We make linear motion units and sell them through dealers to builders of automation machines.
We need an enclosed linear stage: one motor-driven straight axis, shipped without its motor.

1. Volume: 1,500 a year.
2. Usable stroke at least 95 mm, with room beyond each end to brake after a limit signal. A run into the end at full speed and load, with the motor at peak torque, must do no damage.
3. Payload 30 kg level, even if it bears on one side only, and 8 kg upright.
4. 500 mm/s and 340 N lasting thrust from our dealers' usual servo: 200 W, 3,000 rpm, 0.64 N m rated, 1.9 N m peak, brake optional. Its face is 60 mm square, with a 50 mm pilot 3 mm high, four M4 screws on a 70 mm circle, and a shaft 14 mm thick and 30 mm long.
5. Repeatability ±0.01 mm.
6. At most 340 mm long without the motor, 125 mm wide and 75 mm high with it, and 3.5 kg without it. The motor end may overhang the bed.
7. It takes our flat tooling plates: four M4 screws on 64 mm along by 102 mm across, and two 4 mm dowels midway, 102 mm apart.
8. Beds have either M6 screws from below (two rows of four, 60 mm apart, 75 mm pitch) or M4 threads for screws from above (40 mm apart, 80 mm pitch). Two 5 mm dowels stand 150 mm apart on one M6 row, midway between screws.
9. Indoor use. Chips and dropped screws from above must stay out of the drive and guides. A hand leaning on top with 250 N must not push the enclosure onto anything that moves.
10. Limit sensors fit on both sides with DIN 562 M2 square nuts, and can be added later without dismantling.
11. Dealers grease the axis and change the motor with the load on and the stage bolted down.

---

Heights are from the base's underside, lengths from the base's motor end.

**Loads and drive**

1. **A ball screw of 10 mm lead, driven directly.** The servo turns 50 times a second, so 500 mm/s needs 10 mm a turn. At 90 % efficiency, rated torque gives 0.64 × 2π × 0.9 / 0.010 = 362 N, which leaves 22 N for drag above the 340 N asked. A 5 mm lead halves the speed; a 20 mm lead halves the thrust. A belt on a 20 mm pulley gives only 0.64 / 0.010 = 64 N, so it needs a reducer. Peak thrust is 1.9 × 2π × 0.9 / 0.010 = 1,070 N.

2. **Motor in line.** Folded back beside an 87 mm body, a 60 mm motor makes 147 mm, over the 125 mm limit. The screw axis lies 26 mm up, so the 60 mm motor face hangs 4 mm below the base, which the overhanging end allows.

**Fitting guides and nut into one width**

3. **Two 9 mm profile rails, 60 mm apart, with four long blocks.** With 300 N on one side, 51 mm out, the near rail takes 300 × (51 + 30) / 60 = 405 N, or 203 N a block, against a 4 kN static rating. A single 15 mm rail under the screw has races about 15 mm apart, and the same 15.3 N m loads them with about 1,020 N. Its block, 24 mm high, would also lift the nut housing by about 21 mm, and the stage past the 75 mm limit.
   Rails of 12 mm have blocks 27 mm wide. Beside the nut housing these would reach 47 mm from the centre, where the carriage's wings begin. That leaves no room for the base's wall.

4. **The nut runs in a trough between the rails.** The housing is 37 mm wide where it passes between the blocks, with 1.5 mm free each side. The trough is 50 mm wide for a nut flange of 48 mm. The flange's flats lie level, so it clears the 5 mm floor by 1 mm. The flange sits just outside the carriage's end, because it is wider than the 40 mm between the blocks.

**Covering it without losing the flat tooling plate**

5. **A rigid cover, and a carriage that reaches round it.** Bellows or a sealing strip cannot bear a leaning hand. The carriage's deck leaves through 14 mm side gaps, and two wings rise to 60 mm, 2 mm above the cover. Their centres are 102 mm apart, as the tooling plates require.

6. **Two ribs under the cover.** A plain 2 mm skin (I about 200 mm⁴) sags about 9 mm under 250 N, with 2.5 mm free below it. Ribs 4 × 9 mm raise I to about 2,000 mm⁴: 250 × 291³ / (48 × 70,000 × 2,000) = 0.9 mm. They run in grooves in the deck with 1.5 mm of room.

**Holding the screw, and lining it up**

7. **Fixed at the motor end, free at the far end.** A matched pair of 7001 angular contact bearings takes thrust both ways. A steel retainer clamps the outer rings; a lock nut clamps the inner rings between two collars. A 6800 bearing at the far end slides in its plate, since over 30 K the aluminium outgrows the screw by 11 × 10⁻⁶ × 214 × 30 = 0.07 mm.

8. **Two pieces adjust.** The nut floats 0.25 mm all round in its housing, and the end plate floats 0.4 mm on its screws. The nut is set to the screw with the carriage at the motor end, and the plate to the nut at the far end, which takes up the tolerances of the pieces between them.

9. **Balls selected for 0.01 mm axial play at most.** The C7 grade limits lead error but says nothing about play.

10. **A claw coupling inside the base,** 32 mm across, with a preloaded spider of 92 Shore A. The servo's peak is 1.9 N m, but a crash can put 5.7 N m on the coupling. A double-disc type 29 mm across is rated only 4 N m; this one is rated 7.5 N m. It takes 0.15 mm of offset, and the heads of the bed's M4 screws pass it with 0.5 mm of room.

**Running out of stroke**

11. **96 mm of stroke, 20 mm of overrun at each end, then bumpers.** At peak thrust, 30.7 kg and turning parts that count as 15 kg stop from 500 mm/s in 0.5² × 45.7 / (2 × 1,070) = 5.3 mm. That leaves 14.7 mm, or 29 ms at full speed, for the delay of sensor and drive. The length adds up as 17 (motor flange and plate) + 69 (to the bearing block's back) + 15 (bumper) + 38 (housing) + 136 (travel) + 10 (nut flange) + 15 (bumper) + 7 (end plate) = 307 mm.

12. **Two TPU bumpers at each end,** with about 10 mm of squash before metal meets metal. The worst crash is estimated at 5.7 mm and 5 kN a pair. The end plate's upper screws are level with its bumpers, to shorten the bending arm.

**Service under load**

13. **The service points inside are reached from the far end or from above.** The cover's ribs pass through notches in the end plate, so the cover draws out beneath the tooling plate. About 20 mm bares the motor's clamp screw; the whole length opens the rails for greasing. A hole in the end plate lets a pointed nozzle reach the nut's grease nipple. Four windows admit the sensors' nuts to the base's side slots. No cable or hose moves inside; sensor leads run outside.

14. **A fork that holds the screw while the motor is off.** Upright, the brake goes with the motor, and the carriage's 85 N would turn the screw with 85 × 0.010 / (2π) = 0.14 N m. With the carriage well down the travel and about 50 mm of cover drawn out, a steel fork 3 mm thick and 49 mm wide slips over the lock nut's 19 mm flats. It lies on the retainer's screws and bears on the trough's walls. It comes loose in the box, so the model leaves it out.

**Making**

- Base, cover, carriage: 6063-T6 extrusions, sawn, machined where needed and anodised. The base alone uses 425 m a year, enough for its own die. In steel, its 1 kg or so would be about 3 kg.
- Motor plate, end plate, motor flange, nut housing, bearing block: milled 6061-T6, anodised, with seats masked.
- Retainer: milled C45. Collars: turned C45, faces ground parallel.
- Fork: laser-cut 3 mm steel, zinc plated.
- Bumpers: injection moulded TPU, 6,000 a year.
- Bought: screw with nut, rails, blocks, bearings, lock nut, coupling, circlip, nipple, dowels, screws.

**Assembly**

1. Fit four dowels to the base. Fit the bearing pair, retainer and two bumpers to the block, then screw the block down from below.
2. Screw one rail against its shoulder; set the second parallel with an indicator. Slide on the guide blocks.
3. Join housing and carriage on two dowels, and bolt them to the blocks.
4. Pass the screw in from the far end with its nut, one collar and the tail bearing. Add the second collar, lock nut and coupling, whose clamp screws must face up when the lock nut's flats stand upright.
5. Fit the end plate, with its bumpers, snug. Tighten the nut's screws through it with the carriage at the motor end, then the plate with the carriage at the far end. Repeat both settings.
6. Fit motor plate and flange, grease, check drag and play, and slide in the cover.

**Check against the brief**

| Need | Verdict |
|---|---|
| 1,500 a year | Met: the processes suit it |
| Stroke 95 mm | Met: 96 mm, plus 20 mm at each end |
| Crash without damage | To be tested. The end plate is estimated at 175 MPa; the screw bearings' static rating must be checked against about 3.2 kN, as an empty carriage pulls the screw hardest. Under full load the pull is about 2,400 N at 2,700 / 30.7 = 88 m/s², so the turning parts count as (2,400 − 1,070) / 88 = 15 kg. With only the carriage's 0.7 kg added, on bumpers of about 5,000 / 5.7 = 880 N/mm, the force reaches 1,070 + √(1,070² + 880,000 × 15.7 × 0.5²) = 3,210 N. That can put 3,210 × 0.010 / (2π × 0.9) = 5.7 N m on the coupling, rated 7.5 N m. Its M4 clamp screw, at 3 N m, pulls with about 3 / (0.2 × 0.004) = 3,750 N; the slit hub about doubles this on the shaft, so the 10 mm stub should hold roughly 0.12 × 7,500 × 0.010 = 9 N m |
| 30 kg, one-sided | Met with the load centred along the travel: 203 N a block at steady speed. Braking at peak thrust puts 1,070 × 30 / 45.7 = 702 N on the load, which adds 702 × (51 + 84) / 41 / 2 = 1,160 N if it is centred 50 mm above the wings: about 1.4 kN of 4 kN |
| 8 kg upright | Met for thrust: 8.7 × 9.81 = 85 N. The screw back-drives, so the motor must have its brake |
| 500 mm/s | Met by lead and motor speed, but not for tall loads: 30 kg centred 50 mm above the wings would have to be held to 250 mm/s, which the buyer has yet to accept. The nut's supplier must allow a speed factor of 16 × 3,000 = 48,000, near the usual limit for rolled screws |
| 340 N | To be tested: only 22 N is left for drag. If it takes more, the bearings and nut need lighter seals |
| ±0.01 mm | To be tested |
| Size | Met: 307 × 110 × 64 mm |
| 3.5 kg | Met by estimate: 2.8 to 3.0 kg |
| Motor, tooling plates, beds | Met: holes and seats as given |
| Chips from above | Met when level, as the cover reaches 1.4 mm past the inner faces of the base's walls; the side gaps stay open to splashes and dust. Upright, the far end must not point up, as its plate has open service holes: these need plugs, not in the model yet, unless the buyer agrees to keep the motor end up |
| Leaning hand | To be tested: 0.9 mm of 1.5 at mid-width, and an estimated 1.2 mm over one rib. The tooling plate sweeps 2 mm above the cover, so the machine must keep hands away while it runs |
| Sensors added later | Met: nuts of 4 × 1.2 mm pass windows of 5.5 × 2.5 mm into slots 4.3 × 1.8 mm inside |
| Service with load on | Met when level, and upright with the fork in place, but drawing the cover right out needs about 300 mm free behind the far end. If a dead motor stops an upright axis with the clamp screws turned away, the load must be propped while the brake is released to turn them up |

One more weak spot is tall loads. With its centre 50 mm above the wings, a 30 kg load in a crash at the far end puts 2,700 × 84 / 41 / 2 = 2.8 kN on a guide block, or 2.9 kN at the motor end, where the bumpers sit lower, and bearing on one wing adds 2,700 × 51 / 41 / 2 = 1.7 kN sideways. Together that is past the 4 kN rating, so full speed is missed for such loads. Either the buyer accepts a limit of 250 mm/s for them, or the guide blocks must stand further apart, under a longer carriage. At 250 mm/s the stop takes √(1,070² + 880,000 × 45.7 × 0.25²) = 1,910 N beyond the motor's thrust, of which the load's share is 1,910 × 30.7 / 45.7 = 1,280 N, and a guide block carries about 1.4 kN, or 2.4 kN with the load on one wing.

design.py (build123d, millimetres) builds the pieces and their assembly, and ends with product, the parts list, where each made piece names the folder of its shop programs. Its other words: bodies: what moves as one, the first standing still; joins: how the copies of a body hold; joints: a tree, each at 0 in the pose drawn; flexible: thin and springy; stops: copies that meet at the end of a range; couples: gears, screws, belts and cables; order: each copy with the way it comes from, and how far; show: about six seconds of the product at work; stands: false if it is held, hung or bolted down; mounted: what a wall, door or bench holds; carries: the load of its use; yearly: how many are made in a year; spec: the ratings, loads, sizes and flows of such a product; tools: tool points with their payload; unit: two parts of one bought reducer or screw; tolerances: datums, sizes and fits that matter, by piece. Part 1 of 2:

FILE: design.py
"""Semi-enclosed ball-screw linear stage, 87 wide, sold as a bare axis for a 60 mm servo.

X runs along the travel from the motor end of the base; heights are taken from the base's underside.
"""
import math

from build123d import *


# ---- Fasteners and holes
PITCH = {3: 0.5, 4: 0.7, 5: 0.8, 6: 1.0}  # ISO metric coarse
CLEARANCE = {3: 3.4, 4: 4.5, 5: 5.5}
COUNTERBORE = {3: 6, 4: 8, 5: 10}
DRILL_POINT = 140
RUN_OUT = 3  # pitches drilled past a blind thread
REAM_RUN_OUT = 0.6  # drilled past a blind reamed hole
EDGE = 0.4  # broken edges of the milled pieces
LEAD_IN = 0.5  # chamfer at the mouth of a seat
DIE_RADIUS = 0.4  # corners of the extrusions
SKIM = 0.5  # stock on extruded faces that are milled
DOWEL_D, DOWEL_L = 3, 8  # ISO 2338 m6, shut in between two blind holes and tight in the first, of H7
DOWEL_HOLE = DOWEL_L / 2 + 0.2
DOWEL_PLAY, SLOT_PLAY, SLOT_SLACK = 0.02, 0.04, 1  # the mating piece slips on by hand, with a hole and a slot
DOWEL_LEAD_IN = 0.4

# ---- Axis
AXIS_Z = 26
LEAD = 10
CARRIAGE_X = 101

# ---- Base
BASE_L, BASE_W, BASE_H = 283, 87, 38
WALL, WALL_TIP, WALL_SLOPE = 2.5, 1.2, 2.5
BEVEL_W, BEVEL_H = 4, 5
FLOOR, TROUGH_W, TROUGH_BEVEL = 5, 50, 10
RELIEF_W, RELIEF_H = 30, 0.6  # the underside bears on its two sides only
SHELF_Z, RAIL_SEAT_Z = 32.5, 31.5
VOID_Y, VOID_Z, VOID_W, VOID_H, VOID_R = 32.5, 18.5, 9, 5, 2  # hollow in each ledge
SIDE_SLOT_Z = (11, 18)
SIDE_SLOT = (2.2, 1.3, 4.3, 1.8)  # opening, lip, room and its depth, for DIN 562 M2 square nuts
LINE_Z, LINE_PITCH, LINE_COUNT, LINE_R, LINE_DEPTH = 28.8, 1.4, 4, 0.4, 0.15
MOUNT_PITCH, MOUNT_COUNT, MOUNT_SPAN, MOUNT_THREAD = 75, 4, 60, 10  # M6, underneath
MOUNT_DOWEL_D, MOUNT_DOWEL_DEPTH, MOUNT_DOWEL_PITCH = 5, 6, 150  # hole and slot under the reference rail, for ISO 2338 dowels
MOUNT_SLOT_PLAY, MOUNT_SLOT_BAND = 0.07, 0.025  # the slot is never narrower than an m6 dowel
FLOOR_PITCH, FLOOR_SPAN, FLOOR_HEAD_Z = 80, 40, 3.5  # through the floor, for ISO 4762 M4 screws from above
BLOCK_SEAT_Z, BLOCK_SEAT_L, BLOCK_SEAT_W, BLOCK_SEAT_R = 7.5, 34, 49.6, 6
END_THREAD, RAIL_THREAD = 12, 6  # M5 for the plates, M3 for the rails

# ---- Guides: MGN9 rails and MGN9H blocks
RAIL_SPAN, RAIL_W, RAIL_H, RAIL_L = 60, 9, 6.5, 275
RAIL_PITCH, RAIL_HOLES = 20, 14
RAIL_HOLE_D, RAIL_SINK_D, RAIL_SINK = 3.5, 6, 3.5
RACE_Z, RACE_R, GUIDE_PLAY = 4.6, 0.9, 0.04
SET_ROOM = 0.3  # the second rail and its blocks are set parallel within this
GUIDE_W, GUIDE_L, GUIDE_BODY_L, GUIDE_H, GUIDE_GAP = 20, 39.9, 29.9, 10, 2
GUIDE_HOLES, GUIDE_THREAD, GUIDE_RUN_OUT, GUIDE_SPAN = (16, 15), 3, 1, 41

# ---- Cover
COVER_T, COVER_TOP, COVER_FLAT, COVER_R, COVER_ANGLE = 2, 58, 60, 20, 39
COVER_SCREW_SPAN = 34
COVER_THREAD = 7  # M3, in the plates
RIB_SPAN, RIB_T, RIB_H = 60, 4, 9  # two ribs under the shoulders bear a leaning hand
RIB_CUT_W, RIB_SETBACK = 6, 2  # they are cut back at the motor plate

# ---- End plates
MOTOR_PLATE_T, END_PLATE_T = 8.5, 7
PLATE_H, PLATE_FLAT, PLATE_R, PLATE_CORNER_R = COVER_TOP - COVER_T, COVER_FLAT - 1, COVER_R - COVER_T, 1
PLATE_SCREW_OUTER = (34.5, 11.5)
PLATE_SCREW_INNER, PLATE_DOWEL, MOTOR_PLATE_SINK = (23.5, 6.5), (38.5, 28), 5.5  # in the motor plate
END_SCREW_UPPER, END_SCREW_LOWER = (35.5, AXIS_Z), (33, 10)  # the upper pair is level with the bumpers
END_HOLE_D, END_SINK_D, END_SINK = 5.8, 11, 3  # for M5 button heads; the plate floats on them until it is set to the nut's line
END_PLATE_CLEAR = 0.4  # its lower edge stays off the user's bed wherever it is set
KEY_HOLE_D, GREASE_HOLE_D = 9.5, 8  # the nut's screws and a pointed grease nozzle pass through the end plate
RIB_NOTCH_W, RIB_NOTCH_H = RIB_T + 1, RIB_H + 0.5  # the cover draws out through these, under the user's load
NUT_WINDOW_W, NUT_WINDOW_H = 2.5, 5.5  # the sensors' nuts slide through these into the side slots

# ---- Motor flange: 60 mm servo face
FLANGE_W, FLANGE_T, FLANGE_CORNER = 60, 8.5, 1
PILOT_D, PILOT_DEPTH, MOTOR_PCD, FLANGE_BORE = 50, 3.3, 70, 34
FLANGE_SCREW_SPAN, FLANGE_SINK = 32, 6.5
SPIGOT_D, SPIGOT_H, SPIGOT_PLAY = 38, 2.5, 0.03

# ---- Carriage
CARRIAGE_L, CARRIAGE_W = 85, 110
WING_W, WING_TOP, WING_BOTTOM, WING_EDGE = 8, 60, 37.5, 0.5
WING_ROOT = 4.5  # bevel between wing and deck
GROOVE_Z, GROOVE_DEPTH = (49.7, 53.3), 1.3  # the stepped groove above the slot: lower and upper edge
INNER_GROOVE_Z, INNER_GROOVE_DEPTH = (50.6, 52), 2.6
WING_SLOT_Z = 43.6
WING_SLOT = (3.2, 1.4, 5.7, 2.6)  # opening, lip, room and its depth, for ISO 4032 M3 nuts
TOOL_PITCH, TOOL_DOWEL_D = 64, 4  # each wing has two M4 threads and a hole for an ISO 2338 dowel
TOOL_THREAD, TOOL_RUN_OUT, TOOL_DOWEL_DEPTH = 6, 1.2, 5.5  # depths
DOG_HOLE, DOG_THREAD = (46, 50.5), 5  # M3 in the end face, for a switch dog or cable clip
DECK_TOP, DECK_EDGE_Z, DECK_EDGE_W = 53.5, 50.5, 79
RIB_ROOM = 1.5  # in the deck, round the cover's ribs
CHANNEL_W, CHANNEL_Z, SHOULDER_H = 38, 45.5, 1.5
GUIDE_SEAT_Z = RAIL_SEAT_Z + GUIDE_H
GUIDE_HEAD_Z, HOUSING_HEAD_Z = 46.8, 49.3  # floors of the counterbores

# ---- Two-start ball screw 1610 with its nut: ends for a pair of 7001 bearings and a 6800
SCREW_D, GROOVE_R, ROOT_D, STARTS = 16, 1.65, 13.3, 2
STUB_D, STUB_L, LOCK_THREAD_L, JOURNAL_D, JOURNAL_L = 10, 11, 11, 12, 24
NECK_D, NECK_L, TAIL_L = 12, 2, END_PLATE_T
CLIP_GROOVE_D, CLIP_GROOVE_W, CLIP_T = 9.6, 1.1, 1  # DIN 471, 10 x 1
SHOULDER_X, TAIL_X = 70, BASE_L
NUT_D, NUT_PLAY, NUT_BODY_L = 28, 0.02, 37
NUT_BACKLASH = 0.01  # at most, as the carriage repeats to 0.01 each way
NUT_FLANGE_D, NUT_FLANGE_T, NUT_FLATS, NUT_PCD = 48, 10, 40, 38
PORT_R, PORT_DEPTH, DUCT_D = 16, 7, 2  # the M6 grease port is ordered in the flange's face, as the rails cover its rim
NIPPLE_THREAD, NIPPLE_H, NIPPLE_FLATS = 5.5, 3, 7

# ---- Nut housing
HOUSING_W, HOUSING_L, HOUSING_BELOW, HOUSING_BEVEL = 47, NUT_BODY_L + 1, 18, 8  # its back face meets the bumpers
HOUSING_NECK_W, HOUSING_STEP = 37, 6  # from this height above the axis it runs between the guide blocks
HOUSING_BORE = 28.5  # the nut floats 0.25 in it to find the screw's line; the banded sizes between them stray 0.15
HOUSING_PROUD = 0.5  # past the carriage's end, so that the flange seats on the housing alone
HOUSING_NUT_THREAD, HOUSING_TOP_THREAD = 11.5, 7.5
HOUSING_DOWEL_X, HOUSING_SCREW_SPAN = -26, (14, 28)  # two dowels between the screws carry the thrust

# ---- Fixed bearing unit
FIXED_BEARING, TAIL_BEARING = (12, 28, 8), (10, 19, 5)  # 7001 and 6800: bore, outside, width
RING_SHARE = 0.32  # of a bearing's section, for the inner ring
BLOCK_W, BLOCK_L, BLOCK_ABOVE, BLOCK_SHOULDER, BLOCK_WINDOW_D = 36, 21, 18, 4, 24
FOOT_W, FOOT_T, FOOT_SCREW_SPAN = 49, 23.5, (13, 42)  # the foot is tall enough to back the bumpers
FOOT_SINK, FOOT_THREAD = 4.2, 8  # M4, from under the base
RETAINER_T, RETAINER_CORNER, RETAINER_WINDOW_D = 5, 3, 23  # of steel, as it bridges a gap between its screws
RETAINER_SINK, RETAINER_SCREW_SPAN, RETAINER_THREAD = 2, 24, 6.5
RETAINER_NOSE_H, RETAINER_NOSE_PLAY = 1.6, 0.1  # the nose is 0.6 longer than its room, so that it clamps the outer rings
COLLAR_D, COLLAR_BORE, COLLAR_L, COLLAR_EDGE = 16.5, 12.1, 5, 0.3
LOCK_NUT_D, LOCK_NUT_L, LOCK_NUT_FLATS, LOCK_SCREW_ANGLE = 22, 8, 19, 30
PAD_D, PAD_T, SET_SCREW_L = 3.2, 1.2, 4

# ---- Short claw coupling: it takes 0.15 of offset between motor and screw, and the 5.7 N m of a crash
COUPLING_D, COUPLING_L, HUB_L, MOTOR_SHAFT_D = 32, 32, 10.5, 14
SPIDER_D, SPIDER_BORE, CLAW_PCD, CLAW_H, CLAW_W, CLAW_L = 29, 15, 26, 4.8, 8, 9
CLAMP_SIZE, CLAMP_L, CLAMP_Y, CLAMP_HEAD_Z, CLAMP_SLIT, CLAMP_THREAD = 4, 8.6, 10.5, 3.5, 1, 8

# ---- Bumpers of 95 Shore A, a pair beside the screw on the bearing block and on the end plate
# The full load at full speed, with the servo at peak torque, takes 5.7 of the 10 that lie before metal.
BUMPER_W, BUMPER_H, BUMPER_L, BUMPER_R = 11, 16, 15, 3
BUMPER_FLOOR, BUMPER_SINK_D, BUMPER_DRAFT, BUMPER_TIP_R, BUMPER_THREAD = 3, 6, 1, 0.5, 6
BUMPER_Y, BLOCK_BUMPER_DROP = 18.5, 3  # the pair on the block lies below the axis, clear of the guide blocks
CRASH_N, CRASH_LOAD_N = 5000, 2700  # on a pair; the load's share of it, the rest being the pull of the screw

# ---- Places that follow from the sizes
LIFT = FLANGE_W / 2 - AXIS_Z  # the flange hangs below the base
BLOCK_FACE_X = SHOULDER_X - COLLAR_L + BLOCK_SHOULDER - BLOCK_L
BLOCK_MID_X, BLOCK_BACK_X = BLOCK_FACE_X + BLOCK_L / 2, BLOCK_FACE_X + BLOCK_L
BEARING_X = SHOULDER_X - COLLAR_L - 2 * FIXED_BEARING[2]
RETAINER_X = BEARING_X - RETAINER_NOSE_H
LOCK_NUT_X = BEARING_X - COLLAR_L - LOCK_NUT_L
STUB_X = SHOULDER_X - JOURNAL_L - LOCK_THREAD_L - STUB_L
COUPLING_X = STUB_X + STUB_L - COUPLING_L  # its hub butts on the thread's shoulder
HOUSING_X = CARRIAGE_L / 2 + HOUSING_PROUD  # from the carriage's middle
NUT_X = CARRIAGE_X + HOUSING_X
COVER_L = MOTOR_PLATE_T + BASE_L + END_PLATE_T
SIDE_ROOM_Y = BASE_W / 2 - SIDE_SLOT[1] - SIDE_SLOT[3] / 2
TRAVEL = (BLOCK_BACK_X + BUMPER_L + HOUSING_L - NUT_X, BASE_L - BUMPER_L - NUT_FLANGE_T - NUT_X)


def both_sides(*points):
    """Points (y, z) of a section with their mirror images."""
    return [(side * y, z) for y, z in points for side in (-1, 1)]


def grid(xs, span):
    """Two rows of points (x, y), span apart."""
    return [(x, side * span / 2) for side in (-1, 1) for x in xs]


def row(middle, pitch, count):
    return [middle + (k - (count - 1) / 2) * pitch for k in range(count)]


def square(span):
    return grid(row(0, span, 2), span)


PLATE_SCREWS = both_sides(PLATE_SCREW_OUTER, PLATE_SCREW_INNER)
PLATE_DOWELS = both_sides(PLATE_DOWEL)
END_SCREWS = both_sides(END_SCREW_UPPER, END_SCREW_LOWER)
NUT_WINDOWS = both_sides(*[(SIDE_ROOM_Y, z) for z in SIDE_SLOT_Z])
RIBS = both_sides((RIB_SPAN / 2, PLATE_H))
BLOCK_BUMPERS, END_BUMPERS = both_sides((BUMPER_Y, -BLOCK_BUMPER_DROP)), both_sides((BUMPER_Y, 0))  # from the axis
DOG_HOLES = both_sides(DOG_HOLE)
RAIL_SCREWS = grid(row(BASE_L / 2, RAIL_PITCH, RAIL_HOLES), RAIL_SPAN)
MOUNT_HOLES = grid(row(BASE_L / 2, MOUNT_PITCH, MOUNT_COUNT), MOUNT_SPAN)
MOUNT_DOWELS = [(x, MOUNT_SPAN / 2) for x in row(BASE_L / 2, MOUNT_DOWEL_PITCH, 2)]
FLOOR_HOLES = grid(row(BASE_L / 2, FLOOR_PITCH, MOUNT_COUNT), FLOOR_SPAN)
FOOT_SCREWS = grid(row(BLOCK_L / 2, FOOT_SCREW_SPAN[0], 2), FOOT_SCREW_SPAN[1])
FOOT_DOWELS = grid([BLOCK_L / 2], FOOT_SCREW_SPAN[1])
GUIDES = grid(row(0, GUIDE_SPAN, 2), RAIL_SPAN)
GUIDE_PATTERN = grid(row(0, GUIDE_HOLES[0], 2), GUIDE_HOLES[1])
GUIDE_SCREWS = [(x + u, y + v) for x, y in GUIDES for u, v in GUIDE_PATTERN]
HOUSING_SCREWS = grid(row(HOUSING_DOWEL_X, HOUSING_SCREW_SPAN[0], 2), HOUSING_SCREW_SPAN[1])
HOUSING_DOWELS = grid([HOUSING_DOWEL_X], HOUSING_SCREW_SPAN[1])
TOOL_HOLES = grid(row(0, TOOL_PITCH, 2), CARRIAGE_W - WING_W)
TOOL_DOWELS = grid([0], CARRIAGE_W - WING_W)
COVER_SCREWS = grid([-MOTOR_PLATE_T / 2, BASE_L + END_PLATE_T / 2], COVER_SCREW_SPAN)
MOTOR_HOLES = square(MOTOR_PCD * math.cos(math.radians(45)))
NUT_SCREWS = square(NUT_PCD * math.cos(math.radians(45)))
FLANGE_SCREWS = square(FLANGE_SCREW_SPAN)
RETAINER_SCREWS = square(RETAINER_SCREW_SPAN)

# Turns that point a feature's or a fastener's Z out of a face
UP, DOWN, TO_MOTOR, TO_END = Rot(0, 0, 0), Rot(180, 0, 0), Rot(0, -90, 0), Rot(0, 90, 0)
BELOW, ABOVE = (Align.CENTER, Align.CENTER, Align.MAX), (Align.CENTER, Align.CENTER, Align.MIN)


def level(points, z, way=UP, x0=0):
    """Places at points (x, y) on a level face."""
    return [Pos(x0 + x, y, z) * way for x, y in points]


def across(points, x, way, z0=0):
    """Places at points (y, z) on a face across the travel."""
    return [Pos(x, y, z0 + z) * way for y, z in points]


# ---- Hole features
def bore(places, d, depth, lead_in=0):
    with Locations(*places):
        Cylinder(d / 2, depth, align=BELOW, mode=Mode.SUBTRACT)
        if lead_in:
            Cone(d / 2, d / 2 + lead_in, lead_in, align=BELOW, mode=Mode.SUBTRACT)


def point_length(d):
    return d / 2 / math.tan(math.radians(DRILL_POINT / 2))


def drilled(places, d, depth, lead_in=0):
    bore(places, d, depth, lead_in)
    with Locations(*[place * Pos(0, 0, -depth) for place in places]):
        Cone(0, d / 2, point_length(d), align=BELOW, mode=Mode.SUBTRACT)


def tapped(places, size, thread, run_out=None):
    drilled(places, size - PITCH[size], thread + (run_out or RUN_OUT * PITCH[size]))
    bore(places, size, thread)


def reamed(places, d, depth):
    drilled(places, d, depth + REAM_RUN_OUT, DOWEL_LEAD_IN)


def dowel_slot(place, d, depth, play=SLOT_PLAY):
    """Along the place's Y, with its lead-in."""
    with BuildSketch() as outline:
        SlotOverall(d + SLOT_SLACK, d + play, rotation=90)
    with BuildSketch() as mouth:
        SlotOverall(d + SLOT_SLACK + 2 * DOWEL_LEAD_IN, d + play + 2 * DOWEL_LEAD_IN, rotation=90)
    extrude(place * outline.sketch, -depth, mode=Mode.SUBTRACT)
    extrude(place * Rot(180, 0, 0) * mouth.sketch, DOWEL_LEAD_IN, taper=45, mode=Mode.SUBTRACT)


def dowel_seats(hole, slot):
    """A reamed hole that locates a piece, and a slot in line with it that clocks it."""
    reamed([hole], DOWEL_D + DOWEL_PLAY, DOWEL_HOLE)
    dowel_slot(slot, DOWEL_D, DOWEL_HOLE)


def counterbored(places, size, sink, through):
    bore(places, CLEARANCE[size], through)
    bore(places, COUNTERBORE[size], sink)


def mirrored(half):
    """The closed outline of a section from its right half, which runs upward."""
    return half + [(-y, z) for y, z in reversed(half)]


def t_slot(face, z, slot):
    """The corners of a T-slot in a right-hand face, running upward."""
    opening, lip, room, depth = slot
    lower = [(face, -opening / 2), (face - lip, -opening / 2), (face - lip, -room / 2), (face - lip - depth, -room / 2)]
    return [(y, z + v) for y, v in lower] + [(y, z - v) for y, v in reversed(lower)]


def end_edges(part, x):
    """The outer edges of the face across the travel at x."""
    faces = [f for f in part.faces().filter_by(Plane.YZ) if abs(f.center().X - x) < 1e-6]
    return max(faces, key=lambda f: f.area).outer_wire().edges()


# ---- Sections
def base_section():
    """The base as extruded, with stock on its underside."""
    side = BASE_W / 2
    half = [(RELIEF_W / 2 - 1, RELIEF_H), (RELIEF_W / 2, -SKIM), (side - BEVEL_W - SKIM * BEVEL_W / BEVEL_H, -SKIM), (side, BEVEL_H),
            *t_slot(side, SIDE_SLOT_Z[0], SIDE_SLOT), *t_slot(side, SIDE_SLOT_Z[1], SIDE_SLOT),
            (side, BASE_H - WALL_SLOPE), (side - WALL + WALL_TIP, BASE_H), (side - WALL, BASE_H), (side - WALL, SHELF_Z),
            (TROUGH_W / 2, SHELF_Z), (TROUGH_W / 2, FLOOR + TROUGH_BEVEL), (TROUGH_W / 2 - TROUGH_BEVEL, FLOOR)]
    with BuildSketch(Plane.YZ) as section:
        Polygon(*mirrored(half), align=None)
        fillet(section.vertices(), DIE_RADIUS)
        with Locations(*both_sides(*[(side + LINE_R - LINE_DEPTH, LINE_Z + k * LINE_PITCH) for k in range(LINE_COUNT)])):
            Circle(LINE_R, mode=Mode.SUBTRACT)
        with Locations(*both_sides((VOID_Y, VOID_Z))):
            RectangleRounded(VOID_W, VOID_H, VOID_R, mode=Mode.SUBTRACT)
    return section.sketch


def cover_section():
    """A flat, ribbed crown with rounded shoulders that turn down."""
    with BuildSketch(Plane.YZ) as section:
        with BuildLine():
            for radius, top in ((COVER_R, COVER_TOP), (COVER_R - COVER_T, COVER_TOP - COVER_T)):
                Line((-COVER_FLAT / 2, top), (COVER_FLAT / 2, top))
            for side in (-1, 1):
                arcs = [CenterArc((side * COVER_FLAT / 2, COVER_TOP - COVER_R), radius, 90, -side * COVER_ANGLE) for radius in (COVER_R, COVER_R - COVER_T)]
                Line(arcs[0] @ 1, arcs[1] @ 1)
        make_face()
        with Locations(*[(y, z - RIB_H) for y, z in RIBS]):
            Rectangle(RIB_T, RIB_H + COVER_T / 2, align=(Align.CENTER, Align.MIN))
        fillet([v for v in section.vertices() if v.Y < COVER_TOP - COVER_T / 2], DIE_RADIUS)
    return section.sketch


def carriage_section():
    """The carriage as extruded, with stock on its wing tops and seats."""
    outer, inner = CARRIAGE_W / 2, CARRIAGE_W / 2 - WING_W
    shoulder = (RAIL_SPAN + GUIDE_W) / 2 - SKIM
    step, root = outer - GROOVE_DEPTH, outer - INNER_GROOVE_DEPTH
    rib_out, rib_in, rib_floor = (RIB_SPAN + RIB_T) / 2 + RIB_ROOM, (RIB_SPAN - RIB_T) / 2 - RIB_ROOM, PLATE_H - RIB_H - RIB_ROOM
    groove = [(outer, GROOVE_Z[0]), (step, GROOVE_Z[0]), (step, INNER_GROOVE_Z[0]), (root, INNER_GROOVE_Z[0]),
              (root, INNER_GROOVE_Z[1]), (step, INNER_GROOVE_Z[1]), (step, GROOVE_Z[1]), (outer, GROOVE_Z[1])]
    half = [(CHANNEL_W / 2 - SKIM, CHANNEL_Z - SKIM), (CHANNEL_W / 2 - SKIM, GUIDE_SEAT_Z - SKIM), (shoulder, GUIDE_SEAT_Z - SKIM),
            (shoulder, GUIDE_SEAT_Z - SHOULDER_H), (inner, GUIDE_SEAT_Z - SHOULDER_H), (inner, WING_BOTTOM), (outer, WING_BOTTOM),
            *t_slot(outer, WING_SLOT_Z, WING_SLOT), *groove, (outer, WING_TOP + SKIM), (inner, WING_TOP + SKIM),
            (inner, DECK_EDGE_Z + WING_ROOT), (inner - WING_ROOT, DECK_EDGE_Z), (DECK_EDGE_W / 2, DECK_EDGE_Z),
            (rib_out, DECK_TOP), (rib_out, rib_floor), (rib_in, rib_floor), (rib_in, DECK_TOP)]
    with BuildSketch(Plane.YZ) as section:
        Polygon(*mirrored(half), align=None)
        fillet(section.vertices(), DIE_RADIUS)
    return section.sketch


def plate_outline(bottom=0):
    """Both end plates follow the base below and the cover above."""
    side, slope = BASE_W / 2, math.tan(math.radians(COVER_ANGLE))
    crown = PLATE_FLAT / 2 + PLATE_R * math.tan(math.radians(COVER_ANGLE / 2))
    with BuildSketch(Plane.YZ) as outline:
        Polygon(*mirrored([(side - BEVEL_W * (1 - bottom / BEVEL_H), bottom), (side, BEVEL_H), (side, PLATE_H - (side - crown) * slope), (crown, PLATE_H)]), align=None)
        fillet(outline.vertices().sort_by(Axis.Y)[:-2], PLATE_CORNER_R)
        fillet(outline.vertices().group_by(Axis.Y)[-1], PLATE_R)
    return outline.sketch


def flange_outline():
    with BuildSketch(Plane.YZ) as outline:
        Rectangle(FLANGE_W, FLANGE_W)
        chamfer(outline.vertices(), FLANGE_CORNER)
    return outline.sketch


def housing_outline():
    side = HOUSING_W / 2
    with BuildSketch(Plane.YZ) as outline:
        Polygon(*mirrored([(side - HOUSING_BEVEL, -HOUSING_BELOW), (side, HOUSING_BEVEL - HOUSING_BELOW), (side, CHANNEL_Z - AXIS_Z)]), align=None)
    return outline.sketch


def retainer_outline():
    with BuildSketch(Plane.YZ) as outline:
        RectangleRounded(BLOCK_W, BLOCK_W, RETAINER_CORNER)
    return outline.sketch


# ---- Made pieces
def make_base():
    """Origin on the underside, at the motor end."""
    section = base_section()
    with BuildPart() as base:
        extrude(section, BASE_L, dir=(1, 0, 0))
        split(bisect_by=Plane.XY, keep=Keep.TOP)
        with BuildSketch(Plane.XY.offset(RAIL_SEAT_Z)):  # rail seats; the shoulder at +Y is the reference
            with Locations((BASE_L / 2, -SET_ROOM / 2)):
                Rectangle(BASE_L, RAIL_SPAN + RAIL_W + SET_ROOM)
        extrude(amount=SHELF_Z - RAIL_SEAT_Z, mode=Mode.SUBTRACT)
        with BuildSketch(Plane.XY.offset(BLOCK_SEAT_Z)):
            with Locations((BLOCK_MID_X, 0)):
                RectangleRounded(BLOCK_SEAT_L, BLOCK_SEAT_W, BLOCK_SEAT_R)
        extrude(amount=TROUGH_BEVEL, mode=Mode.SUBTRACT)
        tapped(level(RAIL_SCREWS, RAIL_SEAT_Z), 3, RAIL_THREAD)
        counterbored(level(FOOT_SCREWS, 0, DOWN, BLOCK_FACE_X), 4, FOOT_SINK, BLOCK_SEAT_Z)
        reamed(level(FOOT_DOWELS, BLOCK_SEAT_Z, x0=BLOCK_FACE_X), DOWEL_D, DOWEL_HOLE)
        tapped(level(MOUNT_HOLES, 0, DOWN), 6, MOUNT_THREAD)
        counterbored(level(FLOOR_HOLES, FLOOR + TROUGH_BEVEL), 4, FLOOR + TROUGH_BEVEL - FLOOR_HEAD_Z, FLOOR + TROUGH_BEVEL)
        hole, slot = level(MOUNT_DOWELS, 0, DOWN * Rot(0, 0, 90))
        reamed([hole], MOUNT_DOWEL_D, MOUNT_DOWEL_DEPTH)
        dowel_slot(slot, MOUNT_DOWEL_D, MOUNT_DOWEL_DEPTH, MOUNT_SLOT_PLAY)
        tapped(across(PLATE_SCREWS, 0, TO_MOTOR) + across(END_SCREWS, BASE_L, TO_END), 5, END_THREAD)
        reamed(across(PLATE_DOWELS, 0, TO_MOTOR), DOWEL_D, DOWEL_HOLE)
    return base.part


def make_cover():
    """Origin as for the base."""
    section = Pos(-MOTOR_PLATE_T, 0, 0) * cover_section()
    with BuildPart() as cover:
        extrude(section, COVER_L, dir=(1, 0, 0))
        with BuildSketch(Plane.XY.offset(PLATE_H)):
            with Locations(*grid([-MOTOR_PLATE_T], RIB_SPAN)):
                SlotOverall(2 * (MOTOR_PLATE_T + RIB_SETBACK), RIB_CUT_W)
        extrude(amount=-RIB_H, mode=Mode.SUBTRACT)
        bore(level(COVER_SCREWS, COVER_TOP), CLEARANCE[3], COVER_T)
    return cover.part


def make_carriage():
    """Origin under its middle, level with the base's underside."""
    section = carriage_section()
    with BuildPart() as carriage:
        extrude(section, CARRIAGE_L / 2, both=True)
        split(bisect_by=Plane.XY.offset(WING_TOP), keep=Keep.BOTTOM)
        chamfer(carriage.edges().group_by(Axis.Z)[-1], WING_EDGE)
        with Locations((0, -SET_ROOM / 2, GUIDE_SEAT_Z)):  # seats of the guide blocks; the shoulder at +Y is the reference
            Box(CARRIAGE_L, RAIL_SPAN + GUIDE_W + SET_ROOM, 2 * SHOULDER_H, align=BELOW, mode=Mode.SUBTRACT)
        with Locations((0, 0, CHANNEL_Z)):
            Box(CARRIAGE_L, CHANNEL_W, CHANNEL_Z - WING_BOTTOM, align=BELOW, mode=Mode.SUBTRACT)
        counterbored(level(GUIDE_SCREWS, DECK_TOP), 3, DECK_TOP - GUIDE_HEAD_Z, DECK_TOP - GUIDE_SEAT_Z)
        counterbored(level(HOUSING_SCREWS, DECK_TOP, x0=HOUSING_X), 4, DECK_TOP - HOUSING_HEAD_Z, DECK_TOP - CHANNEL_Z)
        dowel_seats(*level(HOUSING_DOWELS, CHANNEL_Z, DOWN, x0=HOUSING_X))
        tapped(level(TOOL_HOLES, WING_TOP), 4, TOOL_THREAD, TOOL_RUN_OUT)
        reamed(level(TOOL_DOWELS, WING_TOP), TOOL_DOWEL_D, TOOL_DOWEL_DEPTH)
        tapped(across(DOG_HOLES, -CARRIAGE_L / 2, TO_MOTOR), 3, DOG_THREAD)
    return carriage.part


def make_motor_plate():
    """Origin on the face that meets the base, at its lower edge."""
    outline = plate_outline()
    with BuildPart() as plate:
        extrude(outline, MOTOR_PLATE_T, dir=(-1, 0, 0))
        chamfer(end_edges(plate, 0) + end_edges(plate, -MOTOR_PLATE_T), EDGE)
        bore(across([(0, AXIS_Z)], -MOTOR_PLATE_T, TO_MOTOR), SPIGOT_D, MOTOR_PLATE_T, LEAD_IN)
        counterbored(across(PLATE_SCREWS, -MOTOR_PLATE_T, TO_MOTOR), 5, MOTOR_PLATE_SINK, MOTOR_PLATE_T)
        bore(across(FLANGE_SCREWS, 0, TO_END, AXIS_Z), 3, MOTOR_PLATE_T)
        dowel_seats(*across(PLATE_DOWELS, 0, TO_END))
        tapped(level(grid([-MOTOR_PLATE_T / 2], COVER_SCREW_SPAN), PLATE_H), 3, COVER_THREAD)
    return plate.part


def make_end_plate():
    """Origin on the face that meets the base, level with its underside."""
    outline = plate_outline(END_PLATE_CLEAR)
    with BuildPart() as plate:
        extrude(outline, END_PLATE_T, dir=(1, 0, 0))
        chamfer(end_edges(plate, 0) + end_edges(plate, END_PLATE_T), EDGE)
        with BuildSketch(Plane.YZ):
            with Locations(*RIBS):
                Rectangle(RIB_NOTCH_W, RIB_NOTCH_H, align=(Align.CENTER, Align.MAX))
            with Locations(*NUT_WINDOWS):
                SlotOverall(NUT_WINDOW_H, NUT_WINDOW_W, rotation=90)
        extrude(amount=END_PLATE_T, mode=Mode.SUBTRACT)
        bore(across([(0, 0)], 0, TO_MOTOR, AXIS_Z), TAIL_BEARING[1], END_PLATE_T, EDGE)
        bore(across(NUT_SCREWS, END_PLATE_T, TO_END, AXIS_Z), KEY_HOLE_D, END_PLATE_T, EDGE)
        bore(across([(0, PORT_R)], END_PLATE_T, TO_END, AXIS_Z), GREASE_HOLE_D, END_PLATE_T, EDGE)
        screws = across(END_SCREWS, END_PLATE_T, TO_END)
        bore(screws, END_HOLE_D, END_PLATE_T)
        bore(screws, END_SINK_D, END_SINK)
        bore(across(END_BUMPERS, 0, TO_MOTOR, AXIS_Z), 3, END_PLATE_T)
        tapped(level(grid([END_PLATE_T / 2], COVER_SCREW_SPAN), PLATE_H), 3, COVER_THREAD)
    return plate.part


def make_motor_flange():
    """Origin on the axis, in the face that meets the motor plate."""
    outline = flange_outline()
    with BuildPart() as flange:
        extrude(outline, FLANGE_T, dir=(-1, 0, 0))
        chamfer(end_edges(flange, 0) + end_edges(flange, -FLANGE_T), EDGE)
        with BuildSketch(Plane.YZ):
            Circle((SPIGOT_D - SPIGOT_PLAY) / 2)
        extrude(amount=SPIGOT_H)
        chamfer(end_edges(flange, SPIGOT_H), EDGE)
        face = across([(0, 0)], -FLANGE_T, TO_MOTOR)
        bore(face, PILOT_D, PILOT_DEPTH, EDGE)
        bore(face, FLANGE_BORE, FLANGE_T + SPIGOT_H)
        bore(across(MOTOR_HOLES, -FLANGE_T, TO_MOTOR), 4, FLANGE_T)
        counterbored(across(FLANGE_SCREWS, -FLANGE_T, TO_MOTOR), 3, FLANGE_SINK, FLANGE_T)
    return flange.part


def make_bearing_block():
    """Origin on the axis, in the face toward the motor"""
    under = BLOCK_SEAT_Z - AXIS_Z
    with BuildPart() as block:
        with BuildSketch(Plane.YZ):
            Polygon(*mirrored([(FOOT_W / 2, under), (FOOT_W / 2, under + FOOT_T), (BLOCK_W / 2, under + FOOT_T), (BLOCK_W / 2, BLOCK_ABOVE)]), align=None)
        extrude(amount=BLOCK_L)
        face = across([(0, 0)], 0, TO_MOTOR)
        bore(face, FIXED_BEARING[1], BLOCK_L - BLOCK_SHOULDER, LEAD_IN)
        bore(face, BLOCK_WINDOW_D, BLOCK_L)
        tapped(across(RETAINER_SCREWS, 0, TO_MOTOR), 3, RETAINER_THREAD)
        tapped(across(BLOCK_BUMPERS, BLOCK_L, TO_END), 3, BUMPER_THREAD)
        tapped(level(FOOT_SCREWS, under, DOWN), 4, FOOT_THREAD)
        dowel_seats(*level(FOOT_DOWELS, under, DOWN))
    return block.part


def make_bearing_retainer():
    """Origin on the axis, at the root of the nose"""
    outline = retainer_outline()
    with BuildPart() as retainer:
        extrude(outline, RETAINER_T, dir=(-1, 0, 0))
        with BuildSketch(Plane.YZ):
            Circle((FIXED_BEARING[1] - RETAINER_NOSE_PLAY) / 2)
        extrude(amount=RETAINER_NOSE_H)
        chamfer(end_edges(retainer, RETAINER_NOSE_H), EDGE)
        bore(across([(0, 0)], RETAINER_NOSE_H, TO_END), RETAINER_WINDOW_D, RETAINER_NOSE_H + RETAINER_T)
        counterbored(across(RETAINER_SCREWS, -RETAINER_T, TO_MOTOR), 3, RETAINER_SINK, RETAINER_T)
    return retainer.part


def make_nut_housing():
    """Origin on the axis, in the face that takes the nut's flange"""
    outline = housing_outline()
    with BuildPart() as housing:
        extrude(outline, HOUSING_L, dir=(-1, 0, 0))
        with Locations(*level(grid([-HOUSING_L / 2], HOUSING_W), HOUSING_STEP)):
            Box(HOUSING_L, HOUSING_W - HOUSING_NECK_W, CHANNEL_Z - AXIS_Z, align=ABOVE, mode=Mode.SUBTRACT)
        bore(across([(0, 0)], 0, TO_END), HOUSING_BORE, HOUSING_L, LEAD_IN)
        tapped(across(NUT_SCREWS, 0, TO_END), 5, HOUSING_NUT_THREAD)
        tapped(level(HOUSING_SCREWS, CHANNEL_Z - AXIS_Z), 4, HOUSING_TOP_THREAD)
        reamed(level(HOUSING_DOWELS, CHANNEL_Z - AXIS_Z), DOWEL_D, DOWEL_HOLE)
    return housing.part


def make_spacer_collar():
    """Stands on z = 0"""
    with BuildPart() as collar:
        with BuildSketch():
            Circle(COLLAR_D / 2)
            Circle(COLLAR_BORE / 2, mode=Mode.SUBTRACT)
        extrude(amount=COLLAR_L)
        chamfer(collar.edges().filter_by(GeomType.CIRCLE), COLLAR_EDGE)
    return collar.part


def make_bumper():
    """A buffer that stands on z = 0, its screw sunk deep"""
    draft = math.tan(math.radians(BUMPER_DRAFT))
    with BuildPart() as bumper:
        with BuildSketch():
            RectangleRounded(BUMPER_H, BUMPER_W, BUMPER_R)
        extrude(amount=BUMPER_L, taper=BUMPER_DRAFT)
        with BuildSketch(Plane.XZ):
            Polygon((0, 0), (CLEARANCE[3] / 2, 0), (CLEARANCE[3] / 2 + BUMPER_FLOOR * draft, BUMPER_FLOOR), (BUMPER_SINK_D / 2, BUMPER_FLOOR),
                    (BUMPER_SINK_D / 2 + (BUMPER_L - BUMPER_FLOOR) * draft, BUMPER_L), (0, BUMPER_L), align=None)
        revolve(axis=Axis.Z, mode=Mode.SUBTRACT)
        fillet(bumper.edges().group_by(Axis.Z)[-1], BUMPER_TIP_R)
    return bumper.part


# ---- Bought units
def make_ball_screw():
    """Origin on the axis, level with the motor end of the base."""
    thread_x, clip_x, end_x = STUB_X + STUB_L, TAIL_X + TAIL_BEARING[2], TAIL_X + TAIL_L
    with BuildPart() as turn:  # one turn of the right-handed ball track
        with BuildLine():
            track = Helix(LEAD, LEAD, ROOT_D / 2 + GROOVE_R, direction=(1, 0, 0))
        with BuildSketch(Plane(track @ 0, z_dir=track % 0)):
            Circle(GROOVE_R)
        sweep(is_frenet=True)
    with BuildPart() as screw:
        with Locations(Pos(SHOULDER_X, 0, 0) * TO_END):
            Cylinder(SCREW_D / 2, TAIL_X - NECK_L - SHOULDER_X, align=ABOVE, rotation=(0, 0, 45))
        for k in range(-STARTS, math.ceil((TAIL_X - SHOULDER_X) / LEAD * STARTS)):
            with Locations((SHOULDER_X + (k + 0.5) * LEAD / STARTS, 0, 0)):
                add(turn.part, mode=Mode.SUBTRACT)
        with BuildSketch() as drive_end:
            Polygon((STUB_X, 0), (SHOULDER_X, 0), (SHOULDER_X, JOURNAL_D / 2), (thread_x, JOURNAL_D / 2), (thread_x, STUB_D / 2), (STUB_X, STUB_D / 2), align=None)
            chamfer([v for v in drive_end.vertices() if (v.X, v.Y) in ((STUB_X, STUB_D / 2), (thread_x, JOURNAL_D / 2))], LEAD_IN)
        revolve(axis=Axis.X)
        tail = TAIL_BEARING[0] / 2
        with BuildSketch():
            Polygon((TAIL_X - NECK_L, 0), (end_x, 0), (end_x, tail - EDGE), (end_x - EDGE, tail), (clip_x + CLIP_GROOVE_W, tail),
                    (clip_x + CLIP_GROOVE_W, CLIP_GROOVE_D / 2), (clip_x, CLIP_GROOVE_D / 2), (clip_x, tail), (TAIL_X, tail),
                    (TAIL_X, NECK_D / 2), (TAIL_X - NECK_L, NECK_D / 2), align=None)
        revolve(axis=Axis.X)
    return screw.part


def make_ball_nut():
    """Flange and bolt holes to DIN 69051 form B; origin on the axis, at the flange's seat."""
    with BuildPart() as nut:
        with BuildSketch(Plane.YZ):
            Circle(NUT_FLANGE_D / 2)
            Rectangle(NUT_FLANGE_D, NUT_FLATS, mode=Mode.INTERSECT)
            with Locations(*NUT_SCREWS, *both_sides((NUT_PCD / 2, 0))):
                Circle(CLEARANCE[5] / 2, mode=Mode.SUBTRACT)
        extrude(amount=NUT_FLANGE_T)
        with BuildSketch(Plane.YZ):
            Circle((NUT_D - NUT_PLAY) / 2)
        extrude(amount=-NUT_BODY_L)
        chamfer(end_edges(nut, -NUT_BODY_L), LEAD_IN)
        face = across([(0, 0)], NUT_FLANGE_T, TO_END)
        bore(face, SCREW_D + 0.1, NUT_FLANGE_T + NUT_BODY_L)
        bore(face, NUT_D - 4, LEAD_IN)  # the wiper lies a little below the face
        bore(across([(0, PORT_R)], NUT_FLANGE_T, TO_END), 6, PORT_DEPTH)
        bore(level([(NUT_FLANGE_T - PORT_DEPTH + DUCT_D / 4, 0)], PORT_R), DUCT_D, PORT_R)
    return nut.part


def make_grease_nipple():
    """DIN 3405 A, M6: a funnel for a pointed nozzle; origin at its seat."""
    with BuildPart() as nipple:
        Cylinder(3, NIPPLE_THREAD, align=BELOW)
        with BuildSketch():
            RegularPolygon(NIPPLE_FLATS / 2, 6, major_radius=False, rotation=30)
        extrude(amount=NIPPLE_H)
        bore([Pos(0, 0, NIPPLE_H)], DUCT_D, NIPPLE_H + NIPPLE_THREAD, lead_in=NIPPLE_H / 2)
    return nipple.part


def make_rail():
    """Origin under its middle."""
    with BuildPart() as rail:
        with BuildSketch(Plane.YZ) as section:
            Rectangle(RAIL_W, RAIL_H, align=(Align.CENTER, Align.MIN))
            chamfer(section.vertices(), 0.3)
            with Locations(*both_sides((RAIL_W / 2, RACE_Z))):
                Circle(RACE_R, mode=Mode.SUBTRACT)
        extrude(amount=RAIL_L / 2, both=True)
        holes = level([(x, 0) for x in row(0, RAIL_PITCH, RAIL_HOLES)], RAIL_H)
        bore(holes, RAIL_HOLE_D, RAIL_H)
        bore(holes, RAIL_SINK_D, RAIL_SINK)
    return rail.part


def make_guide_block():
    """Origin under its middle, level with the rail's seat."""
    with BuildPart() as block:
        for length, inset in ((GUIDE_BODY_L, 0), (GUIDE_L, 0.2)):  # steel body; end caps with wipers
            with BuildSketch(Plane.YZ) as section:
                with Locations((0, GUIDE_GAP)):
                    Rectangle(GUIDE_W - 2 * inset, GUIDE_H - GUIDE_GAP - inset, align=(Align.CENTER, Align.MIN))
                chamfer(section.vertices(), 0.3)
                Rectangle(RAIL_W + 2 * GUIDE_PLAY, RAIL_H + GUIDE_PLAY, align=(Align.CENTER, Align.MIN), mode=Mode.SUBTRACT)
                with Locations(*both_sides((RAIL_W / 2, RACE_Z))):
                    Circle(RACE_R - GUIDE_PLAY)
            extrude(amount=length / 2, both=True)
        tapped(level(GUIDE_PATTERN, GUIDE_H), 3, GUIDE_THREAD, GUIDE_RUN_OUT)
    return block.part


def make_inner_ring(bearing):
    d, outside, width = bearing
    with BuildPart() as ring:
        with BuildSketch():
            Circle((d + RING_SHARE * (outside - d)) / 2)
            Circle(d / 2, mode=Mode.SUBTRACT)
        extrude(amount=width)
    return ring.part


def make_outer_ring(bearing):
    """With its seals, which lie below its faces."""
    d, outside, width = bearing
    with BuildPart() as ring:
        Cylinder(outside / 2, width, align=ABOVE)
        chamfer(ring.edges().filter_by(GeomType.CIRCLE), 0.3)
        bore([Pos(0, 0, width)], d + RING_SHARE * (outside - d) + 0.6, width)
        bore([Pos(0, 0, width), DOWN], outside - (outside - d) / 4, 0.3)
    return ring.part


def make_circlip():
    """DIN 471, 10 x 1, as it sits in its groove."""
    with BuildPart() as clip:
        with BuildSketch():
            with Locations((0, -0.3)):
                Circle(6.3)
            with Locations(*both_sides((2, 6))):
                Circle(1.6)
                Circle(0.75, mode=Mode.SUBTRACT)
            Circle(CLIP_GROOVE_D / 2, mode=Mode.SUBTRACT)
            Rectangle(1.2, 9, align=(Align.CENTER, Align.MIN), mode=Mode.SUBTRACT)
        extrude(amount=CLIP_T)
    return clip.part


LOCK_SCREWS = [Pos(LOCK_NUT_L / 2, 0, 0) * Rot(side * LOCK_SCREW_ANGLE, 0, 0) for side in (-1, 1)]


def make_lock_nut():
    """Origin on the axis, in the face toward the motor."""
    with BuildPart() as nut:
        with BuildSketch(Plane.YZ):
            Circle(LOCK_NUT_D / 2)
            Rectangle(LOCK_NUT_FLATS, LOCK_NUT_D, mode=Mode.INTERSECT)
            Circle(JOURNAL_D / 2, mode=Mode.SUBTRACT)
        extrude(amount=LOCK_NUT_L)
        ports = [place * Pos(0, 0, LOCK_NUT_D / 2) for place in LOCK_SCREWS]
        bore(ports, 4 - PITCH[4], LOCK_NUT_D / 2)
        bore(ports, 4, (LOCK_NUT_D - JOURNAL_D) / 2 - PAD_T / 2)
    return nut.part


def make_brass_pad():
    with BuildPart() as pad:
        Cylinder(PAD_D / 2, PAD_T, align=ABOVE)
    return pad.part


CLAMP_SCREWS = [(x, CLAMP_Y) for x in (CLAMP_L / 2, COUPLING_L - CLAMP_L / 2)]


def make_coupling():
    """Two slit clamp hubs with claws that grip a spider; origin on the axis, in the face toward the motor."""
    with BuildPart() as coupling:
        with BuildSketch(Plane.YZ.offset(COUPLING_L / 2)):
            Circle(SPIDER_D / 2)
            Circle(SPIDER_BORE / 2, mode=Mode.SUBTRACT)
        extrude(amount=COUPLING_L / 2 - HUB_L, both=True)
        for x, way, shaft in ((0, 1, MOTOR_SHAFT_D), (COUPLING_L, -1, STUB_D)):
            with BuildSketch(Plane.YZ.offset(x)):
                Circle(COUPLING_D / 2)
                Circle(shaft / 2, mode=Mode.SUBTRACT)
            extrude(amount=way * HUB_L)
            with Locations((x + way * CLAMP_L / 2, COUPLING_D / 2, 0)):
                Box(CLAMP_L, COUPLING_D, CLAMP_SLIT, mode=Mode.SUBTRACT)
            with Locations((x + way * (CLAMP_L + CLAMP_SLIT / 2), COUPLING_D / 2, 0)):
                Box(CLAMP_SLIT, COUPLING_D, COUPLING_D, mode=Mode.SUBTRACT)
            with BuildSketch(Plane.YZ.offset(x + way * HUB_L)):  # three claws a hub, set between the other's
                with PolarLocations(CLAW_PCD / 2, 3, 90 * way):
                    Rectangle(CLAW_H, CLAW_W)
            extrude(amount=way * CLAW_L)
        bore(level(CLAMP_SCREWS, CLAMP_HEAD_Z, DOWN), COUNTERBORE[CLAMP_SIZE], COUPLING_D / 2)
        bore(level(CLAMP_SCREWS, CLAMP_HEAD_Z), CLEARANCE[CLAMP_SIZE], CLAMP_HEAD_Z)
        bore(level(CLAMP_SCREWS, 0), CLAMP_SIZE, COUPLING_D / 2)
    return coupling.part

# ---- Standard fasteners
def make_cap_screw(size, length):
    """ISO 4762"""
    head, key = {3: (5.5, 2.5), 4: (7, 3), 5: (8.5, 4)}[size]
    with BuildPart() as screw:
        Cylinder(head / 2, size, align=ABOVE)
        chamfer(screw.edges().sort_by(Axis.Z)[-1], size / 12)
        Cylinder(size / 2, length, align=BELOW)
        chamfer(screw.edges().sort_by(Axis.Z)[0], 0.12 * size)
        with BuildSketch(Plane.XY.offset(size)):
            RegularPolygon(key / 2, 6, major_radius=False)
        extrude(amount=-0.55 * size, mode=Mode.SUBTRACT)
    return screw.part


def make_button_screw(size, length):
    """ISO 7380"""
    head, height, rim, key, socket = {3: (5.7, 1.65, 0.25, 2, 1.04), 5: (9.5, 2.75, 0.4, 3, 1.56)}[size]
    with BuildPart() as screw:
        with BuildSketch(Plane.XZ):
            with BuildLine():
                Polyline((key * 0.6, height), (0, height), (0, -length), (size * 0.38, -length), (size / 2, 0.12 * size - length), (size / 2, 0), (head / 2, 0), (head / 2, rim))
                RadiusArc((key * 0.6, height), (head / 2, rim), size)
            make_face()
        revolve(axis=Axis.Z)
        with BuildSketch(Plane.XY.offset(height)):
            RegularPolygon(key / 2, 6, major_radius=False)
        extrude(amount=-socket, mode=Mode.SUBTRACT)
    return screw.part


def make_set_screw():
    """ISO 4026, M4"""
    with BuildPart() as screw:
        Cylinder(2, SET_SCREW_L, align=BELOW)
        chamfer(screw.edges().sort_by(Axis.Z)[0], 0.48)
        with BuildSketch():
            RegularPolygon(1, 6, major_radius=False)
        extrude(amount=-1.5, mode=Mode.SUBTRACT)
    return screw.part


def make_dowel():
    """ISO 2338"""
    with BuildPart() as dowel:
        Cylinder(DOWEL_D / 2, DOWEL_L, align=ABOVE)
        chamfer(dowel.edges().filter_by(GeomType.CIRCLE), DOWEL_D / 10)
    return dowel.part


if __name__ == "__main__":
    stage = Pos(0, 0, LIFT)
    axis = stage * Pos(0, 0, AXIS_Z)
    slide = stage * Pos(CARRIAGE_X, 0, 0)
    clamp_screw, m3x8, m4x10, m5x12, m5x20 = (make_cap_screw(*size) for size in ((CLAMP_SIZE, 10), (3, 8), (4, 10), (5, 12), (5, 20)))
    rail, guide, dowel, bumper, collar = make_rail(), make_guide_block(), make_dowel(), make_bumper(), make_spacer_collar()
    fixed_inner, fixed_outer = make_inner_ring(FIXED_BEARING), make_outer_ring(FIXED_BEARING)
    button, end_screw, set_screw, pad = make_button_screw(3, 8), make_button_screw(5, 12), make_set_screw(), make_brass_pad()
    bearings = [axis * Pos(BEARING_X + k * FIXED_BEARING[2], 0, 0) * TO_END for k in range(2)]
    bumpers = across(BLOCK_BUMPERS, BLOCK_BACK_X, TO_END) + across(END_BUMPERS, BASE_L, TO_MOTOR)
    dowels = level(FOOT_DOWELS, BLOCK_SEAT_Z, x0=BLOCK_FACE_X) + across(PLATE_DOWELS, 0, TO_MOTOR) + level(HOUSING_DOWELS, CHANNEL_Z, x0=NUT_X)
    lock_screws = [axis * Pos(LOCK_NUT_X, 0, 0) * place * Pos(0, 0, JOURNAL_D / 2) for place in LOCK_SCREWS]

    assembly = Compound(children=[
        stage * make_base(),  # Base-1
        stage * make_motor_plate(),  # Motor plate-1
        stage * Pos(BASE_L, 0, 0) * make_end_plate(),  # End plate-1
        axis * Pos(-MOTOR_PLATE_T, 0, 0) * make_motor_flange(),  # Motor flange-1
        stage * make_cover(),  # Cover-1
        slide * make_carriage(),  # Carriage-1
        axis * Pos(NUT_X, 0, 0) * make_nut_housing(),  # Nut housing-1
        axis * Pos(BLOCK_FACE_X, 0, 0) * make_bearing_block(),  # Bearing block-1
        axis * Pos(RETAINER_X, 0, 0) * make_bearing_retainer(),  # Bearing retainer-1
        *[axis * Pos(x - COLLAR_L, 0, 0) * TO_END * collar for x in (BEARING_X, SHOULDER_X)],  # Spacer collar
        *[axis * place * bumper for place in bumpers],  # Bumper
        axis * make_ball_screw(),  # Ball screw-1
        axis * Pos(NUT_X, 0, 0) * make_ball_nut(),  # Ball nut-1
        axis * Pos(NUT_X + NUT_FLANGE_T, 0, PORT_R) * TO_END * make_grease_nipple(),  # Grease nipple-1
        *[stage * place * rail for place in level(grid([BASE_L / 2], RAIL_SPAN), RAIL_SEAT_Z)],  # Rail
        *[slide * place * guide for place in level(GUIDES, RAIL_SEAT_Z)],  # Guide block
        *[place * fixed_inner for place in bearings],  # Fixed bearing inner ring
        *[place * fixed_outer for place in bearings],  # Fixed bearing outer ring
        axis * Pos(TAIL_X, 0, 0) * TO_END * make_inner_ring(TAIL_BEARING),  # Tail bearing inner ring-1
        axis * Pos(TAIL_X, 0, 0) * TO_END * make_outer_ring(TAIL_BEARING),  # Tail bearing outer ring-1
        axis * Pos(TAIL_X + TAIL_BEARING[2], 0, 0) * TO_END * make_circlip(),  # Circlip-1
        axis * Pos(LOCK_NUT_X, 0, 0) * make_lock_nut(),  # Lock nut-1
        *[place * pad for place in lock_screws],  # Brass pad
        *[place * Pos(0, 0, PAD_T + SET_SCREW_L) * set_screw for place in lock_screws],  # Set screw, thread lock
        axis * Pos(COUPLING_X, 0, 0) * make_coupling(),  # Coupling-1
        *[axis * place * clamp_screw for place in level(CLAMP_SCREWS, CLAMP_HEAD_Z, x0=COUPLING_X)],  # Clamp screw
        *[stage * place * Pos(0, 0, -DOWEL_L / 2) * dowel for place in dowels],  # Dowel
        *[stage * place * m3x8 for place in level(RAIL_SCREWS, RAIL_SEAT_Z + RAIL_H - RAIL_SINK)],  # Rail screw
        *[slide * place * m3x8 for place in level(GUIDE_SCREWS, GUIDE_HEAD_Z)],  # Guide screw, thread lock
        *[stage * place * m4x10 for place in level(HOUSING_SCREWS, HOUSING_HEAD_Z, x0=NUT_X)],  # Housing screw, thread lock
        *[axis * place * m5x20 for place in across(NUT_SCREWS, NUT_X + NUT_FLANGE_T, TO_END)],  # Nut screw, thread lock
        *[stage * place * m4x10 for place in level(FOOT_SCREWS, FOOT_SINK, DOWN, BLOCK_FACE_X)],  # Foot screw, thread lock
        *[axis * place * m3x8 for place in across(RETAINER_SCREWS, RETAINER_X - RETAINER_T + RETAINER_SINK, TO_MOTOR)],  # Retainer screw, thread lock
        *[stage * place * m5x12 for place in across(PLATE_SCREWS, MOTOR_PLATE_SINK - MOTOR_PLATE_T, TO_MOTOR)],  # Plate screw
        *[stage * place * end_screw for place in across(END_SCREWS, BASE_L + END_PLATE_T - END_SINK, TO_END)],  # End screw, thread lock
        *[axis * place * m3x8 for place in across(FLANGE_SCREWS, FLANGE_SINK - FLANGE_T - MOTOR_PLATE_T, TO_MOTOR)],  # Flange screw
        *[axis * place * Pos(0, 0, BUMPER_FLOOR) * button for place in bumpers],  # Bumper screw, thread lock
        *[stage * place * button for place in level(COVER_SCREWS, COVER_TOP)],  # Cover screw
    ])


def copies(name, last, first=1):
    return [f"{name}-{k}" for k in range(first, last + 1)]


def put(names, way, travel):
    return {"put": [names] if isinstance(names, str) else names, "from": way, "travel": travel}


def made(folder, material, finish):
    return {"folder": folder, "material": material, "finish": finish}


def thread(d, pitch, start, end, male=False):
    return {"male": male, "d": d, "pitch": pitch, "from": list(start), "to": list(end)}


def seat_band(x, z, d):
    """A bore on the screw's axis."""
    return {"at": [x, 0, z + d / 2], "size": "H7", "position": 0.04, "ra": 0.8}


def dowel_band(x, y, z, d=DOWEL_D):
    return {"at": [x, y, z], "d": d, "size": "H7", "position": 0.04}


def slot_bands(centre, way, width=DOWEL_D + SLOT_PLAY, band=0.015):
    """Both flanks of a dowel slot, which face each other along way."""
    return [{"at": list(Vector(centre) + Vector(way) * side * width / 2), "place": band} for side in (-1, 1)]


TOP, UNDERSIDE, MOTOR_END, FAR_END = [0, 0, 1], [0, 0, -1], [-1, 0, 0], [1, 0, 0]
EXTRUDED, MILLED, SILVER = "aluminium 6063-T6", "aluminium 6061-T6", "anodised aluminium"
BALL_SCREW = ("rolled ball screw 1610 C7, 16 mm, lead 10, with machined ends and flanged nut, its M6 grease port ordered in the face of the flange, "
              f"its balls selected for an axial play of {NUT_BACKLASH} at most")
FIXED_PAIR = "angular contact ball bearing 7001 AC 2RS, 12 x 28 x 8, matched face to face"
LOCK_WAYS = [[0, -side * math.sin(math.radians(LOCK_SCREW_ANGLE)), math.cos(math.radians(LOCK_SCREW_ANGLE))] for side in (-1, 1)]
STROKE_END = [TRAVEL[0] + 2 * LEAD, TRAVEL[1] - 2 * LEAD]  # two leads of overrun lie before each bumper

# Electrics: none. The axis is sold bare; the 200 W servo with its encoder and brake, the 24 V limit sensors
# for the side slots, their cables and the stop circuit belong to the machine that it is built into.
# Service needs no load taken off: the sensors' nuts and the grease nozzle go in through the end plate, and the cover
# draws out at the far end to bare the coupling and the rails. Upright, a loose steel fork from the box holds the screw
# by the lock nut's flats while the motor is off.
# Torques in N m: M3 1.2, M4 3, M5 5; the retainer's screws 0.9, crosswise; the bumpers' screws 0.2.
product = {
    "name": "Enclosed ball screw linear stage",
    "yearly": 1500,
    "pieces": {
        "Base": made("base", EXTRUDED, SILVER),
        "Cover": made("cover", EXTRUDED, SILVER),
        "Carriage": made("carriage", EXTRUDED, SILVER),
        "Motor plate": made("motor_plate", MILLED, SILVER),
        "End plate": made("end_plate", MILLED, SILVER),
        "Motor flange": made("motor_flange", MILLED, SILVER),
        "Nut housing": made("nut_housing", MILLED, SILVER),
        "Bearing block": made("bearing_block", MILLED, SILVER),
        "Bearing retainer": made("bearing_retainer", "steel C45", "blackened steel"),
        "Spacer collar": made("spacer_collar", "steel C45", "blackened steel"),
        "Bumper": made("bumper", "TPU", "black plastic"),
        "Ball screw": {"bought": BALL_SCREW, "material": "steel", "finish": "steel", "grams": 327,
                       "threads": [thread(JOURNAL_D, 1, (STUB_X + STUB_L, 0, 0), (STUB_X + STUB_L + LOCK_THREAD_L, 0, 0), male=True)]},
        "Ball nut": {"bought": BALL_SCREW, "material": "steel", "finish": "steel", "grams": 210,
                     "threads": [thread(6, 1, (NUT_FLANGE_T, 0, PORT_R), (NUT_FLANGE_T - PORT_DEPTH, 0, PORT_R))]},
        "Grease nipple": {"bought": "funnel grease nipple DIN 3405 A M6", "material": "brass", "finish": "brass", "grams": 2,
                          "threads": [thread(6, 1, (0, 0, 0), (0, 0, -NIPPLE_THREAD), male=True)]},
        "Rail": {"bought": f"profile rail MGN9, {RAIL_L} long, hardened, ground and black coated", "material": "steel", "finish": "blackened steel", "grams": 105},
        "Guide block": {"bought": "profile rail guide block MGN9H, recirculating balls, with wipers, black coated", "material": "steel", "finish": "blackened steel", "grams": 26,
                        "threads": [thread(3, PITCH[3], (x, y, GUIDE_H), (x, y, GUIDE_H - GUIDE_THREAD)) for x, y in GUIDE_PATTERN]},
